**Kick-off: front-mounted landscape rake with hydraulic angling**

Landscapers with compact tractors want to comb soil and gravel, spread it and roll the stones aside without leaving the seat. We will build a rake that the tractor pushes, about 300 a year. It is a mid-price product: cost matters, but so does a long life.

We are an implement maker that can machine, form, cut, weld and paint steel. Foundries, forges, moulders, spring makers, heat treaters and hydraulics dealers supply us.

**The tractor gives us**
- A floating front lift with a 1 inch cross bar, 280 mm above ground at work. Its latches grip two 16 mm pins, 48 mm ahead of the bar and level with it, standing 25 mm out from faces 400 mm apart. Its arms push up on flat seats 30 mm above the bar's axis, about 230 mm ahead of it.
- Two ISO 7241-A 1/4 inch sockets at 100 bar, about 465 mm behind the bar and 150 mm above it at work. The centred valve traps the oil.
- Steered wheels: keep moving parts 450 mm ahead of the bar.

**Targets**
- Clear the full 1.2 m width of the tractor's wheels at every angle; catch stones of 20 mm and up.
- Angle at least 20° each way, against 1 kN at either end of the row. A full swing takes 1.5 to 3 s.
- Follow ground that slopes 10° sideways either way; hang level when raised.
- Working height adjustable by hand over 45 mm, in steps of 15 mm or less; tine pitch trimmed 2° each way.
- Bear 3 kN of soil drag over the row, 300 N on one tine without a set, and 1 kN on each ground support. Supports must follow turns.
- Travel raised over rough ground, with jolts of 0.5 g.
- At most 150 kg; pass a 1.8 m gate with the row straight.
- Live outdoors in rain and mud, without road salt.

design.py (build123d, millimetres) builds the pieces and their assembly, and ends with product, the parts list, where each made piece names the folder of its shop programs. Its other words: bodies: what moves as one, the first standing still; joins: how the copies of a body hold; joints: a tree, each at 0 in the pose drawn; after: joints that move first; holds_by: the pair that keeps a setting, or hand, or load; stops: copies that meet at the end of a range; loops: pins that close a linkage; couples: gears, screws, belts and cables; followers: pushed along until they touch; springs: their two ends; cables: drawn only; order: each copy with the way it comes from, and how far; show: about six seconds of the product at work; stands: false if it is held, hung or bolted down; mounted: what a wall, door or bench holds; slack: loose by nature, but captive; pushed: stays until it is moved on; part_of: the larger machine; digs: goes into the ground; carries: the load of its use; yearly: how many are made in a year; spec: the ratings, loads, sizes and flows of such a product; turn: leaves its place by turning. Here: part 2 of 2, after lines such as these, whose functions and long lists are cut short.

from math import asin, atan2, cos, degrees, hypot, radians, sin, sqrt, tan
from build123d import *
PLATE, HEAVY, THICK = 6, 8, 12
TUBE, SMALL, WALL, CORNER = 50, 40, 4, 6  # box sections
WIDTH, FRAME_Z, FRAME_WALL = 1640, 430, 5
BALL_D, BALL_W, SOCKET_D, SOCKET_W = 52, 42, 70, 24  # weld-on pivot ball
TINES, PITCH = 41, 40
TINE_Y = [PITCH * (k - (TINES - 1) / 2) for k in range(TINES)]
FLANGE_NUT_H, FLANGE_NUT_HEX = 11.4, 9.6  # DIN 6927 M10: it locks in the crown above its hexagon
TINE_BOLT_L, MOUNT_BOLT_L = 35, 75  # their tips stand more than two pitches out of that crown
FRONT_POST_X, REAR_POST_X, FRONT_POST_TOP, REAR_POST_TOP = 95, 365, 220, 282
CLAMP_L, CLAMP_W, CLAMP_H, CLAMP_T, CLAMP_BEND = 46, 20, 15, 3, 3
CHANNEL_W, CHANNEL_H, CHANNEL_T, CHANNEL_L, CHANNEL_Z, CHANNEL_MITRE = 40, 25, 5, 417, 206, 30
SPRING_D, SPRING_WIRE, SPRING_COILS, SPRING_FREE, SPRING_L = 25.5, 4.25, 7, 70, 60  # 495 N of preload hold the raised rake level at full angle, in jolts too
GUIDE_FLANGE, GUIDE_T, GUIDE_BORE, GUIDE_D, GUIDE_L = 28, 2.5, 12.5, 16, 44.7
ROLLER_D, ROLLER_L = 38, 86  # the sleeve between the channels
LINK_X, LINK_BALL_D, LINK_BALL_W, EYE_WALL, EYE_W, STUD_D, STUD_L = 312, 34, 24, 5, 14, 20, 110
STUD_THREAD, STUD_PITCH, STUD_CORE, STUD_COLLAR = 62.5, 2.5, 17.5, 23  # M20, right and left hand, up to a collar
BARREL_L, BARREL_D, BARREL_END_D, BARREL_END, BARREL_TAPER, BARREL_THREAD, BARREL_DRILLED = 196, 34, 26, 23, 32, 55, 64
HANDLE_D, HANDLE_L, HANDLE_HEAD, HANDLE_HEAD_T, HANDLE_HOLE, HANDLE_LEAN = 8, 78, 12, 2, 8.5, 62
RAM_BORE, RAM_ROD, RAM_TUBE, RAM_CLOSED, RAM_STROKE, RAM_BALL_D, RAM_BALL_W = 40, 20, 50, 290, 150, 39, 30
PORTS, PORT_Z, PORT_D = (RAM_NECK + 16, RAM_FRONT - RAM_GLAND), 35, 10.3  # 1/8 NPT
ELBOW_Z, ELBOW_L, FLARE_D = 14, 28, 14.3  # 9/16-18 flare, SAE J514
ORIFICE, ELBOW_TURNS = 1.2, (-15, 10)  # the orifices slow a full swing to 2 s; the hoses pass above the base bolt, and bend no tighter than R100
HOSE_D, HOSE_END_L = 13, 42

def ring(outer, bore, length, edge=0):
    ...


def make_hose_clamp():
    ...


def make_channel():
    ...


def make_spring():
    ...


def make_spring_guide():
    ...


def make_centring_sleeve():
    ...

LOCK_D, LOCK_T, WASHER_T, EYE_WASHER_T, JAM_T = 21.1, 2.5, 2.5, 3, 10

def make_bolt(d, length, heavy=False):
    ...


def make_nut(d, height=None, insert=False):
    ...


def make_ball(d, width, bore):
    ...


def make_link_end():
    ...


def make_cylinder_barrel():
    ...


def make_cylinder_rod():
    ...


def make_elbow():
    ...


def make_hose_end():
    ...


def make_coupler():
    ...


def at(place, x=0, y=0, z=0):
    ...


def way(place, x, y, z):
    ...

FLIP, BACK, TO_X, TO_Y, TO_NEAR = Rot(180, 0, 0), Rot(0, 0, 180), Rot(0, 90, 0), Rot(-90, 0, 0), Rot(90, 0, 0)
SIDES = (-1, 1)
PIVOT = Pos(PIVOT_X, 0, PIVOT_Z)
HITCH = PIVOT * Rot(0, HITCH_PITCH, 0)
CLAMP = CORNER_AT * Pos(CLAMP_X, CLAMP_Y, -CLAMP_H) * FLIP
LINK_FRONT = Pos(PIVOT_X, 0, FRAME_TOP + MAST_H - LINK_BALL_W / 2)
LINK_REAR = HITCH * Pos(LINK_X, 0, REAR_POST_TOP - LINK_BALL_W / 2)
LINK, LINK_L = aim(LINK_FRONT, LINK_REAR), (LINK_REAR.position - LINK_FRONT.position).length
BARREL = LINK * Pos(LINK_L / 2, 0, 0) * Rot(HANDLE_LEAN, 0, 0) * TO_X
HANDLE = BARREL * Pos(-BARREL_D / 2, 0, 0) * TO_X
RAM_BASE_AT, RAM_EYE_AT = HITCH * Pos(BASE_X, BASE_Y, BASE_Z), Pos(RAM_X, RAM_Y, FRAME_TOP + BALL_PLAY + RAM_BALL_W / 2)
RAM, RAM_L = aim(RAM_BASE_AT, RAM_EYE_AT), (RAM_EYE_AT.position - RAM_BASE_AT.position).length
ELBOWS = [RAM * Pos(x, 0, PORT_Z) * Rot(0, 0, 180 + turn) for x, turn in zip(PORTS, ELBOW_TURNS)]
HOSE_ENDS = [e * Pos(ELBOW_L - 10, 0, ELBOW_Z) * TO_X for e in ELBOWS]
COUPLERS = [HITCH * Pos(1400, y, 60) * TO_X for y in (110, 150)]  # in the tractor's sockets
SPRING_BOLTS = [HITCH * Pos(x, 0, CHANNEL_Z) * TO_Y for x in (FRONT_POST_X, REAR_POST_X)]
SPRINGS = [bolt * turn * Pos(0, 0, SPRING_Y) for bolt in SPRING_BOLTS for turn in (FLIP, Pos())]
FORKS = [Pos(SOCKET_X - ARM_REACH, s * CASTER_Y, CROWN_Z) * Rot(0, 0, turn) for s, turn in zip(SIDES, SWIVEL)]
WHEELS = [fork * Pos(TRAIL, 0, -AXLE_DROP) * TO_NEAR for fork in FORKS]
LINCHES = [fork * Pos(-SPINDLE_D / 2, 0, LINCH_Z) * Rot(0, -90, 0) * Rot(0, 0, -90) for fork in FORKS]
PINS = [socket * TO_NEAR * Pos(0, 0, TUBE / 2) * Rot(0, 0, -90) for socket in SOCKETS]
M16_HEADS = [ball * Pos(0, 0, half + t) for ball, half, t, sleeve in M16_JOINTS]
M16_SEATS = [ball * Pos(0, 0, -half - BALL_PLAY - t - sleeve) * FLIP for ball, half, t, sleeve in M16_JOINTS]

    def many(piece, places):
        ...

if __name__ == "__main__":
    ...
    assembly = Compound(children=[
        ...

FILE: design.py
        LINK * Pos(LINK_L, 0, 0) * BACK * make_link_end(),  # Rear link end-1
        LINK_FRONT * make_ball(LINK_BALL_D, LINK_BALL_W, 16.1),  # Front link ball-1
        LINK_REAR * make_ball(LINK_BALL_D, LINK_BALL_W, 16.1),  # Rear link ball-1
        BARREL * Pos(0, 0, BARREL_L / 2) * make_nut(20, JAM_T),  # Jam nut-1
        M16_SEATS[0] * Pos(0, 0, -ROLLER_L) * make_centring_sleeve(),  # Centring sleeve-1
        M16_HEADS[0] * make_bolt(16, 150),  # Sleeve bolt-1

        M16_HEADS[1] * make_bolt(16, 65, heavy=True),  # Link bolt-1
        *many(make_bolt(16, 75, heavy=True), M16_HEADS[2:]),  # Cylinder bolt
        *many(ring(30, 17, EYE_WASHER_T), M16_SEATS),  # Eye washer
        *many(make_nut(16, insert=True), [seat * Pos(0, 0, EYE_WASHER_T) for seat in M16_SEATS]),  # Eye nut

        *many(make_channel(), [HITCH * Pos(REAR_POST_X + SMALL / 2, s * SMALL / 2, CHANNEL_Z) * Rot(-90 * s, 0, 0) * BACK for s in SIDES]),  # Channel
        *many(make_spring(), SPRINGS),  # Spring
        *many(make_spring_guide(), [spring * Pos(0, 0, SPRING_L) * FLIP for spring in SPRINGS]),  # Spring guide
        *many(make_bolt(12, 200), [spring * Pos(0, 0, SPRING_L + GUIDE_T) for spring in SPRINGS[1::2]]),  # Spring bolt
        *many(make_nut(12, insert=True), [spring * Pos(0, 0, SPRING_L + GUIDE_T) for spring in SPRINGS[::2]]),  # Spring nut

        RAM * make_cylinder_barrel(),  # Cylinder barrel-1
        RAM * Pos(RAM_L, 0, 0) * BACK * make_cylinder_rod(),  # Cylinder rod-1
        *many(make_ball(RAM_BALL_D, RAM_BALL_W, 16.1), [RAM_BASE_AT, RAM_EYE_AT]),  # Cylinder ball
        *many(make_elbow(), ELBOWS),  # Elbow
        *many(make_hose_end(), HOSE_ENDS),  # Hose end
        *many(make_coupler(), COUPLERS),  # Coupler
        CLAMP * make_hose_clamp(),  # Hose clamp-1
        CLAMP * make_bolt(6, 30),  # Clamp bolt-1
        CLAMP * Pos(0, 0, -CLAMP_H - PLATE) * FLIP * make_nut(6, insert=True),  # Clamp nut-1
    ])

S235, S355, GREY, BLACK, ZINC, FLAKE = "mild steel S235", "structural steel S355", "#55585c paint", "#26272a paint", "zinc steel", "zinc flake"
HITCH_PIECES = ["Hitch arm", "Cross tube", "Cross bar", "Corner plate", "Clamp plate", "Rising beam", "Left brace", "Right brace", "Nose beam", "Nose cap", "Tongue", "Front post",
                "Front post cap", "Rear post", "Rear post cap", "Post lug", "Web plate", "Clevis angle", "Clevis plate"]
FRAME_PIECES = ["Frame tube", "Mast", "Mast cap", "Mast lug", "Pivot lug", "Stiffener", "Front plate", "Cylinder lug"]
CASTER_PIECES = ["Arm socket", "Bracket plate", "Caster arm", "Caster sleeve", "Arm gusset", "Fork"]
WHEEL_PIECES = ["Rim", "Tyre", "Tyre valve"]


def made(name, material=S235, finish=GREY, **more):
    return {name: {"folder": name.lower().replace(" ", "_"), "material": material, "finish": finish, **more}}


def unit(name, grams, material="steel", finish=ZINC, **more):
    return {"bought": name, "material": material, "finish": finish, "grams": grams, **more}


def thread(male, d, pitch, start, end, **more):
    return {"male": male, "d": d, "pitch": pitch, "from": start, "to": end, **more}


def shank_bolt(standard, d, pitch, length, threaded, grams):
    return unit(f"hexagon bolt with plain shank, M{d} x {length}, {standard}", grams, threads=[thread(True, d, pitch, (0, 0, -length), (0, 0, threaded - length))])


def hex_bolt(d, length):
    return {"bought": f"ISO4017 M{d}x{length}", "finish": FLAKE}


def each(name, last, first=1):
    return [f"{name}-{k}" for k in range(first, last + 1)]


def put(copies, direction=None, travel=60, **more):
    return {"put": copies.split(", ") if isinstance(copies, str) else copies, **({"from": direction, "travel": travel} if direction else {}), **more}


def welds(*pairs):
    return [[name if "-" in name else name + "-1" for name in pair.split(" + ")] + ["weld"] for pair in pairs]


X, Y, Z, AHEAD, NEAR, BELOW = (1, 0, 0), (0, 1, 0), (0, 0, 1), (-1, 0, 0), (0, -1, 0), (0, 0, -1)
HITCH_X, HITCH_Z, HITCH_AHEAD, HITCH_BELOW = (way(HITCH, *d) for d in (X, Z, AHEAD, BELOW))
WHEEL = "pneumatic wheel 13 x 5.00-6, ribbed, sealed ball bearings, bore 20, 130 kg"
CYLINDER = "hydraulic cylinder 40/20 x 150, ball eyes for 16 mm bolts, 180 bar"
PIVOT_BALL = "weld-on ball end, 24 mm bore, greasable"
LEFT_END, RIGHT_END = (f"top link rod end M20, {hand}-hand, ball bore 16" for hand in ("left", "right"))
LINCH = "linch pin 6 x 42, shaft up to 28, DIN 11023"
LONG_THREAD, SHORT_THREAD = "ISO 4014, 8.8, zinc plated", "short thread, DIN 6914, zinc flake"  # the plain shanks bear in both lugs
LEAN, CHANNEL_SWING, FLOATS, HANDLE_MIDDLE = 10.4, 6.3, (SPRING_L - GUIDE_L, 0.7), (HANDLE_L - BARREL_D) / 2
SHORTEST = 360 * ((LINK_L - BARREL_L) / 2 - JAM_T - STUD_L + STUD_THREAD) / STUD_PITCH  # degrees of the jam nut, up to the stud's collar


def caster_steps(n):
    out, fork = way(WHEELS[n - 1], *Z), FORKS[n - 1]
    inward = tuple(-v for v in out)
    return [
        {"group": f"arm {n}", "steps": [
            put(f"Caster arm-{n}"), put(f"Caster sleeve-{n}", AHEAD), put(f"Arm gusset-{n}", Y), put(f"Bush-{2 * n - 1}", BELOW), put(f"Bush-{2 * n}", Z), put(f"Grease nipple-{n}", AHEAD)]},
        put(f"@arm {n}", AHEAD, 300), put(f"Clevis pin-{n}", NEAR, 70), put(f"Pin washer-{n}", Y, 15), put(f"Hairpin clip-{n}", Z, 30),
        {"group": f"wheel {n}", "steps": [
            put([f"{name}-{n}" for name in WHEEL_PIECES]), put(f"Axle-{n}", out, 150), put(f"Hub washer-{2 * n - 1}", out), put(f"Hub washer-{2 * n}", inward)]},
        {"group": f"fork {n}", "steps": [
            put(f"Fork-{n}"), put(f"Spindle-{n}", Z), put(f"@wheel {n}", BELOW, 250),
            *[put(f"{name}-{k}", side) for k, side in ((2 * n - 1, out), (2 * n, inward)) for name in ("Axle washer", "Axle bolt")], put(f"Height spacer-{4 * n - 3}", Z, 230)]},
        put(f"@fork {n}", BELOW, 230), *[put(spacer, Z) for spacer in each("Height spacer", 4 * n, 4 * n - 2)],
        put(f"Linch pin-{n}, Linch ring-{n}", way(fork, *AHEAD))]  # the pin goes in with its ring open, and the ring is then flipped shut


def hose(n, *through):
    gap = CLAMP_L / 2 - CLAMP_T - HOSE_D / 2
    return {"d": HOSE_D, "finish": "black rubber", "through": [
        ["barrel", at(HOSE_ENDS[n], z=HOSE_END_L), way(HOSE_ENDS[n], *Z)], *[["hitch", at(HITCH, *p), way(HITCH, *d)] for p, d in through],
        ["hitch", at(CLAMP, 0, (2 * n - 1) * (gap - 1), HOSE_D / 2 - CLAMP_H), HITCH_X], ["hitch", at(COUPLERS[n]), HITCH_X]]}


product = {
    "name": "Front-mounted landscape rake with hydraulic angling",
    "yearly": 300,
    "pieces": {
        **{k: v for name in HITCH_PIECES + FRAME_PIECES + CASTER_PIECES + ["Hose clamp"] for k, v in made(name).items()},
        **made("Tine", "alloy steel 42CrMo4", BLACK), **made("Tine holder", S355, BLACK), **made("Tine mount", S355), **made("Latch pin", S355),
        **made("Channel", S355, BLACK), **made("Centring sleeve", finish=BLACK), **made("Spindle", S355),
        **made("Spring", "spring steel", ZINC), **made("Spring guide", "free-cutting steel 11SMnPb30", ZINC), **made("Height spacer", finish=ZINC), **made("Axle", "steel C45", ZINC),
        **made("Link barrel", "steel C45", "#77797c paint"), **made("Link handle", "steel C45", ZINC, set=True),

        "Pivot bolt": shank_bolt(SHORT_THREAD, 24, 3, 95, 39, 490), "Pivot nut": {"bought": "ISO7040 M24"},
        "Tine bolt": hex_bolt(10, TINE_BOLT_L), "Mount bolt": hex_bolt(10, MOUNT_BOLT_L), "Bracket bolt": hex_bolt(10, 90),

        "Axle bolt": hex_bolt(12, 30), "Hub washer": {"bought": "ISO7089 M20"}, "Jam nut": {"bought": "ISO4035 M20"},
        "Link bolt": shank_bolt(SHORT_THREAD, 16, 2, 65, 28, 145), "Cylinder bolt": shank_bolt(SHORT_THREAD, 16, 2, 75, 28, 160),
        "Sleeve bolt": shank_bolt(LONG_THREAD, 16, 2, 150, 44, 265), "Spring bolt": shank_bolt(LONG_THREAD, 12, 1.75, 200, 36, 190),
        "Eye washer": {"bought": "ISO7089 M16"}, "Eye nut": {"bought": "ISO7040 M16"}, "Pin washer": {"bought": "ISO7089 M12"}, "Spring nut": {"bought": "ISO7040 M12"},
        "Clamp bolt": hex_bolt(6, 30), "Clamp nut": {"bought": "ISO7040 M6"},
        "Flange nut": unit("all-metal flange lock nut M10, class 8, zinc plated, DIN 6927", 13, threads=[thread(False, 10, 1.5, (0, 0, 0), (0, 0, FLANGE_NUT_H))]),  # its smooth flange leaves the paint whole
        "Axle washer": unit("spring lock washer M12, DIN 127 B, 12.2 x 21.1 x 2.5", 4, "spring steel"),
        "Bush": unit("flanged sintered bush 25 x 32 x 25, flange 39 x 3.5", 61, "sintered bronze SINT-A50, oil-soaked", "bronze"),
        "Grease nipple": unit("grease nipple M6, DIN 71412 A, straight", 3, threads=[thread(True, 6, 1, (0, 0, -5.5), (0, 0, 0))]),
        "Clevis pin": unit("clevis pin ISO2341 B 12 x 60, 3.2 mm cross hole, zinc-plated", 62),
        "Hairpin clip": unit("R-clip 2.5 mm, for 9 to 13 mm pin, DIN11024, zinc-plated", 4, "spring steel", flexible=True),
        "Linch pin": unit(LINCH, 14), "Linch ring": unit(LINCH, 10, "spring steel"),
        "Rim": unit(WHEEL, 1600, finish="white paint"), "Tyre": unit(WHEEL, 1700, "rubber", "black rubber"), "Tyre valve": unit(WHEEL, 4, "rubber EPDM", "black rubber"),
        "Ball socket": unit(PIVOT_BALL, 330, S235, GREY, threads=[thread(False, 6, 1, (0, SOCKET_D / 2, 0), (0, BALL_D / 2, 0))]),
        "Pivot ball": unit(PIVOT_BALL, 400, "hardened steel"),
        "Front link end": unit(LEFT_END, 280, threads=[thread(True, STUD_D, STUD_PITCH, (STUD_L, 0, 0), (STUD_L - STUD_THREAD, 0, 0), hand="left")]),
        "Rear link end": unit(RIGHT_END, 280, threads=[thread(True, STUD_D, STUD_PITCH, (STUD_L, 0, 0), (STUD_L - STUD_THREAD, 0, 0))]),
        "Front link ball": unit(LEFT_END, 85, "hardened steel"), "Rear link ball": unit(RIGHT_END, 85, "hardened steel"),
        "Cylinder barrel": unit(CYLINDER, 1900, finish=BLACK, threads=[thread(False, PORT_D, 0.941, (x, 0, PORT_Z), (x, 0, PORT_Z - 10)) for x in PORTS]),
        "Cylinder rod": unit(CYLINDER, 850, "steel, hard chromed", "chrome"), "Cylinder ball": unit(CYLINDER, 130, "hardened steel"),
        "Elbow": unit(f"hydraulic restrictor elbow 9/16-18 JIC x 1/8 NPT, male, orifice {ORIFICE} mm, 350 bar", 45, threads=[
            thread(True, PORT_D, 0.941, (0, 0, -8), (0, 0, 0)), thread(True, FLARE_D, 1.411, (ELBOW_L, 0, ELBOW_Z), (ELBOW_L - 14, 0, ELBOW_Z))]),
        "Hose end": unit("crimped hose end DN6, 9/16-18 JIC swivel nut, 225 bar", 50, threads=[thread(False, FLARE_D, 1.411, (0, 0, 0), (0, 0, 10))]),
        "Coupler": unit("quick coupler plug ISO 7241-A 1/4 in with adapter and hose end, 315 bar", 120),
    },
    "bodies": {
        "hitch": [],
        "rake": [f"{name}-1" for name in FRAME_PIECES + ["Pivot ball", "Pivot bolt", "Pivot nut", "Tine mount", "Tine holder", "Front link ball", "Centring sleeve", "Sleeve bolt"]]
        + each("Tine", TINES) + each("Tine bolt", TINES) + each("Flange nut", TINES + 9) + each("Mount bolt", 5) + each("Bracket bolt", 4) + each("Bracket plate", 4) + each("Bush", 4)
        + [c for name in ("Arm socket", "Caster arm", "Caster sleeve", "Arm gusset", "Grease nipple", "Pin washer") for c in each(name, 2)]
        + ["Cylinder ball-2", "Cylinder bolt-2", "Eye washer-1", "Eye washer-4", "Eye nut-1", "Eye nut-4"]
        + each("Height spacer", 4, 2) + each("Height spacer", 8, 6),  # the spare spacers lie loose on the sleeves
        "rear end": ["Rear link end-1"], "link": ["Link barrel-1"], "front end": ["Front link end-1"], "jam nut": ["Jam nut-1"],
        "handle": ["Link handle-1"],
        "barrel": ["Cylinder barrel-1", *each("Elbow", 2), *each("Hose end", 2)],
        "rod": ["Cylinder rod-1"],
        **{f"channel {n}": [f"Channel-{n}"] for n in (1, 2)},
        **{f"spring bolt {n}": [f"Spring bolt-{n}", f"Spring nut-{n}", *each("Spring guide", 2 * n, 2 * n - 1)] for n in (1, 2)},
        **{f"fork {n}": [f"{name}-{n}" for name in ("Fork", "Spindle", "Axle")] + [f"Height spacer-{4 * n - 3}"]
           + [c for name in ("Hub washer", "Axle washer", "Axle bolt") for c in each(name, 2 * n, 2 * n - 1)] for n in (1, 2)},
        **{f"arm pin {n}": [f"Clevis pin-{n}", f"Hairpin clip-{n}"] for n in (1, 2)},
        **{f"linch pin {n}": [f"Linch pin-{n}", f"Linch ring-{n}"] for n in (1, 2)},
        **{f"wheel {n}": [f"{name}-{n}" for name in WHEEL_PIECES] for n in (1, 2)},
    },
    "joins": [  # MIG fillets; the mitre of the two beams is butt-welded
        *welds("Cross tube + Hitch arm-1", "Cross tube + Hitch arm-2", "Cross bar + Hitch arm-1", "Cross bar + Hitch arm-2", "Corner plate + Hitch arm-1", "Clamp plate + Hitch arm-2",
               "Corner plate + Cross tube", "Clamp plate + Cross tube", "Latch pin-1 + Hitch arm-1", "Latch pin-2 + Hitch arm-2",
               "Rising beam + Cross tube", "Left brace + Rising beam", "Right brace + Rising beam",
               "Left brace + Cross tube", "Right brace + Cross tube", "Nose beam + Rising beam", "Nose cap + Nose beam", "Tongue + Nose beam", "Ball socket + Tongue",
               "Front post + Nose beam", "Front post cap + Front post", "Rear post + Rising beam", "Rear post cap + Rear post", "Post lug + Rear post", "Web plate + Nose beam",
               "Web plate + Front post", "Web plate + Rear post", "Clevis angle + Rising beam", "Clevis plate + Rising beam", "Clevis plate + Clevis angle",
               "Mast + Frame tube", "Mast cap + Mast", "Mast lug + Mast", "Pivot lug + Mast", "Stiffener + Frame tube", "Front plate + Mast", "Cylinder lug + Frame tube"),
        *[join for n in (1, 2) for join in welds(f"Bracket plate-{2 * n - 1} + Arm socket-{n}", f"Bracket plate-{2 * n} + Arm socket-{n}", f"Caster sleeve-{n} + Caster arm-{n}",
                                                 f"Arm gusset-{n} + Caster arm-{n}", f"Arm gusset-{n} + Caster sleeve-{n}", f"Spindle-{n} + Fork-{n}")],
        *[[f"Bush-{k}", f"Caster sleeve-{(k + 1) // 2}", "press"] for k in (1, 2, 3, 4)],
        *[[f"Hairpin clip-{n}", f"Clevis pin-{n}", "clamp"] for n in (1, 2)],
    ],
    "joints": [
        # The link sets the tilt and the cylinder the turn; the lean ends where both front spring guides meet the channels
        {"name": "pivot", "type": "ball", "on": "hitch", "moves": "rake", "at": at(PIVOT), "axis": Z, "range": {"tilt": [-3.2, 4.2], "lean": [-LEAN, LEAN], "turn": [-25.5, 25.5]}},
        {"name": "link", "type": "ball", "on": "hitch", "moves": "rear end", "at": at(LINK_REAR), "axis": way(LINK, *X), "range": [-10, 10]},
        # Shortened, the link ends where its jam nut meets the stud's collar. Lengthened, it has no stop: its range leaves 1.75 diameters of each stud engaged
        {"name": "jam nut", "type": "screw", "on": "rear end", "moves": "jam nut", "at": at(BARREL), "axis": way(LINK, *X), "pitch": STUD_PITCH, "range": [0, SHORTEST]},
        {"name": "adjust", "type": "screw", "on": "rear end", "moves": "link", "at": at(BARREL), "axis": way(LINK, *X), "pitch": STUD_PITCH, "range": [-1080, SHORTEST],
         "after": {"jam nut": SHORTEST, "handle": HANDLE_MIDDLE}, "holds_by": ["Jam nut-1", "Link barrel-1"]},
        {"name": "front end", "type": "screw", "on": "link", "moves": "front end", "at": at(BARREL), "axis": way(LINK, *X), "pitch": -STUD_PITCH, "range": [-SHORTEST, 1080]},
        {"name": "cylinder", "type": "ball", "on": "hitch", "moves": "barrel", "at": at(RAM), "axis": way(RAM, *X), "range": [-10, 10]},
        {"name": "ram", "type": "slide", "on": "barrel", "moves": "rod", "at": at(RAM_EYE_AT), "axis": way(RAM, *X), "range": [RAM_CLOSED - RAM_L, RAM_CLOSED + RAM_STROKE - RAM_L],
         "holds_by": ["Cylinder barrel-1", "Cylinder rod-1"]},  # held by the oil that the tractor's centred valve traps
        {"name": "handle", "type": "slide", "on": "link", "moves": "handle", "at": at(HANDLE), "axis": way(HANDLE, *BELOW), "range": [0, HANDLE_L - BARREL_D], "holds_by": "hand"},
        # A channel floats on its two bolts; here it lifts off the rear post and rocks on that post's edge
        *[{"name": f"channel {n}", "type": "turn-slide", "on": "hitch", "moves": f"channel {n}", "at": at(HITCH, REAR_POST_X + SMALL / 2 - CORNER + 0.5, s * SMALL / 2, CHANNEL_Z),
           "axis": (0, s, 0), "about": way(HITCH, 0, 0, -s), "range": {"slide": [0, 10], "turn": [0, CHANNEL_SWING]}} for n, s in enumerate(SIDES, 1)],
        *[{"name": f"float {n}", "type": "slide", "on": "hitch", "moves": f"spring bolt {n}", "at": at(bolt), "axis": Y, "range": [-travel, travel]}
          for n, (bolt, travel) in enumerate(zip(SPRING_BOLTS, FLOATS), 1)],
        # Unpinned, a fork drops out so that its spacers can be moved, and an arm pulls out and fits from the rear; neither move is a joint
        *[{"name": f"swivel {n}", "type": "hinge", "on": "rake", "moves": f"fork {n}", "at": at(fork), "axis": Z} for n, fork in enumerate(FORKS, 1)],
        *[{"name": f"arm pin {n}", "type": "hinge", "on": "rake", "moves": f"arm pin {n}", "at": at(pin), "axis": Y, "slack": True} for n, pin in enumerate(PINS, 1)],
        *[{"name": f"linch pin {n}", "type": "hinge", "on": f"fork {n}", "moves": f"linch pin {n}", "at": at(pin), "axis": way(pin, *Z), "slack": True} for n, pin in enumerate(LINCHES, 1)],
        *[{"name": f"wheel {n}", "type": "hinge", "on": f"fork {n}", "moves": f"wheel {n}", "at": at(wheel), "axis": way(wheel, *Z)} for n, wheel in enumerate(WHEELS, 1)],
    ],
    "stops": [*[{"joint": "pivot.lean", "at": s * LEAN, "between": [f"Channel-{n}", f"Spring guide-{n}"]} for n, s in enumerate(SIDES, 1)],
              {"joint": "jam nut", "at": SHORTEST, "between": ["Jam nut-1", "Rear link end-1"]}, {"joint": "adjust", "at": SHORTEST, "between": ["Link barrel-1", "Jam nut-1"]}],
    "loops": [{"type": "ball", "between": ["front end", "rake"], "at": at(LINK_FRONT), "axis": Z}, {"type": "ball", "between": ["rod", "rake"], "at": at(RAM_EYE_AT), "axis": Z}],
    # Between two equal springs a bolt floats half as far as the channel that the sleeve pushes
    "couples": [{"follows": f"float {n}", "drive": "pivot.lean", "ratio": travel / LEAN} for n, travel in enumerate(FLOATS, 1)],
    "followers": [{"joint": f"channel {n}.turn", "between": [f"Channel-{n}", "Centring sleeve-1"], "toward": -1} for n in (1, 2)]
    + [{"joint": f"channel {n}.slide", "between": [f"Channel-{n}", "Rear post-1"], "toward": -1} for n in (1, 2)]
    + [{"joint": "front end", "between": ["Front link end-1", "Mast cap-1", "Mast lug-1"], "pushed": True}],  # the lugs keep the eye from turning with the barrel, so it screws in and out
    "springs": [{"copy": f"Spring-{k + 1}", "from": [f"channel {k % 2 + 1}", at(spring)], "to": [f"spring bolt {k // 2 + 1}", at(spring, z=SPRING_L)]} for k, spring in enumerate(SPRINGS)],
    # Two bought DN6 hose assemblies, 1,320 and 1,470 long; their slack at the tractor is left out
    "cables": [hose(0, ((520, 70, -5), (1, 0.15, -0.55))), hose(1, ((415, 140, 55), (1, 0, -0.25)), ((595, 155, -45), (1, 0, -0.6)))],
    "order": [  # each weldment is painted, and the sleeves reamed, before anything is bolted or pressed to it
        put("Cross tube-1"), put("Hitch arm-1", NEAR), put("Hitch arm-2", Y), put("Cross bar-1", HITCH_BELOW), put("Corner plate-1, Clamp plate-1", HITCH_Z), put("Latch pin-1", NEAR), put("Latch pin-2", Y),
        put("Rising beam-1", HITCH_AHEAD), put("Left brace-1", NEAR), put("Right brace-1", Y), put("Nose beam-1", HITCH_AHEAD), put("Nose cap-1", HITCH_AHEAD), put("Tongue-1", HITCH_BELOW),
        put("Front post-1", HITCH_Z), put("Rear post-1", HITCH_Z), put("Front post cap-1", HITCH_Z), put("Post lug-1", HITCH_AHEAD), put("Rear post cap-1", HITCH_Z), put("Web plate-1", Y),
        put("Clevis angle-1", Y), put("Clevis plate-1", Y, 110), put("Ball socket-1, Pivot ball-1", HITCH_AHEAD), put("Grease nipple-3", Y),
        {"group": "frame", "steps": [
            put("Frame tube-1"), put("Mast-1", Z), put("Stiffener-1", X), put("Pivot lug-1", X), put("Mast lug-1", X), put("Mast cap-1", Z), put("Front plate-1", AHEAD), put("Cylinder lug-1", Z),
            {"group": "tine row", "steps": [
                put("Tine holder-1"), put(each("Tine", TINES), Z), put("Tine mount-1", Z), put(each("Tine bolt", TINES), Z), put(each("Flange nut", TINES), BELOW)]},
            put("@tine row", BELOW, 80), put(each("Mount bolt", 5), AHEAD, 80), put(each("Flange nut", TINES + 5, TINES + 1), X, 20),
            *[step for n in (1, 2) for step in (
                {"group": f"bracket {n}", "steps": [put(f"Arm socket-{n}"), put(each("Bracket plate", 2 * n, 2 * n - 1), BELOW)]}, put(f"@bracket {n}", Z))],
            put(each("Bracket bolt", 4), AHEAD, 100), put(each("Flange nut", TINES + 9, TINES + 6), X, 25)]},
        put("@frame", AHEAD, 120), put("Pivot nut-1", X), put("Pivot bolt-1", Z, 100),
        {"group": "top link", "steps": [
            put("Link barrel-1"), put("Link handle-1", way(HANDLE, *BELOW), 110), put("Front link end-1, Front link ball-1", way(LINK, *AHEAD)),
            {"group": "rear end", "steps": [put("Rear link end-1, Rear link ball-1"), put("Jam nut-1", way(LINK, *AHEAD))]}, put("@rear end", way(LINK, *X))]},
        put("@top link", NEAR, 100), put("Link bolt-1", HITCH_Z, 70), put("Centring sleeve-1", NEAR), put("Sleeve bolt-1", Z, 160),
        put("Cylinder barrel-1, Cylinder rod-1, Cylinder ball-1, Cylinder ball-2", Y, 100), put("Cylinder bolt-1", HITCH_Z, 80),
        *[put(f"{name}-{k}", way(seat, *Z), 30) for k, seat in enumerate(M16_SEATS[:3], 1) for name in ("Eye washer", "Eye nut")],
        put("Eye washer-4", X), put("Eye nut-4", X), put("Cylinder bolt-2", Z, 80),
        *[step for n in (1, 2) for step in (put(f"Elbow-{n}", way(RAM, *Z), 20), put(f"Hose end-{n}", way(HOSE_ENDS[n - 1], *Z), 15))], put(each("Coupler", 2), HITCH_X),
        put("Hose clamp-1", HITCH_Z), put("Clamp bolt-1", HITCH_Z), put("Clamp nut-1", HITCH_BELOW, 20),
        put("Channel-1", NEAR), put("Channel-2", Y, 10), put("Spring-2, Spring-4", Y), put("Spring guide-2, Spring guide-4", Y), put(each("Spring bolt", 2), Y, 210),
        put("Spring-1, Spring-3", NEAR, 100), put("Spring guide-1, Spring guide-3", NEAR, 80), put(each("Spring nut", 2), NEAR),
        *caster_steps(1), *caster_steps(2),
    ],
    "show": [
        {"move": {"ram": 70, "swivel 1": -32, "swivel 2": -41, "wheel 1": 150, "wheel 2": 300}, "seconds": 1.1},
        {"move": {"ram": -75, "swivel 1": 20, "swivel 2": 11, "wheel 1": 570, "wheel 2": 420}, "seconds": 1.7},
        {"move": {"ram": 0, "swivel 1": 0, "swivel 2": 0, "wheel 1": 720, "wheel 2": 720}, "seconds": 1},
        {"move": {"pivot.lean": LEAN}, "seconds": 0.7}, {"move": {"pivot.lean": 0}, "seconds": 0.6},
        {"move": {"jam nut": 720, "handle": HANDLE_MIDDLE}, "seconds": 0.4}, {"move": {"adjust": 720}, "seconds": 0.9}],
    "carries": [{"on": each("Tine", TINES), "newtons": 3000, "way": X}],  # the soil's drag
    "spec": {"size": [None, WIDTH, None], "grams": 139700,
             "work": [{"drive": "ram", "by": "fluid", "out": "pivot.turn", "travel": 50, "newtons": 813000, "rated": 9400}],  # the rod's pull at 100 bar
             "loads": [{"on": "Tine-19", "newtons": 300, "way": X, "at": (145, TINE_Y[18], 10)}, {"on": "Tyre-1", "newtons": 1000, "way": Z}, {"in": "Cylinder barrel-1", "bar": 100}]},
    "stands": False, "mounted": [*each("Hitch arm", 2), *each("Coupler", 2)], "part_of": "compact tractor", "digs": each("Tine", TINES),
}
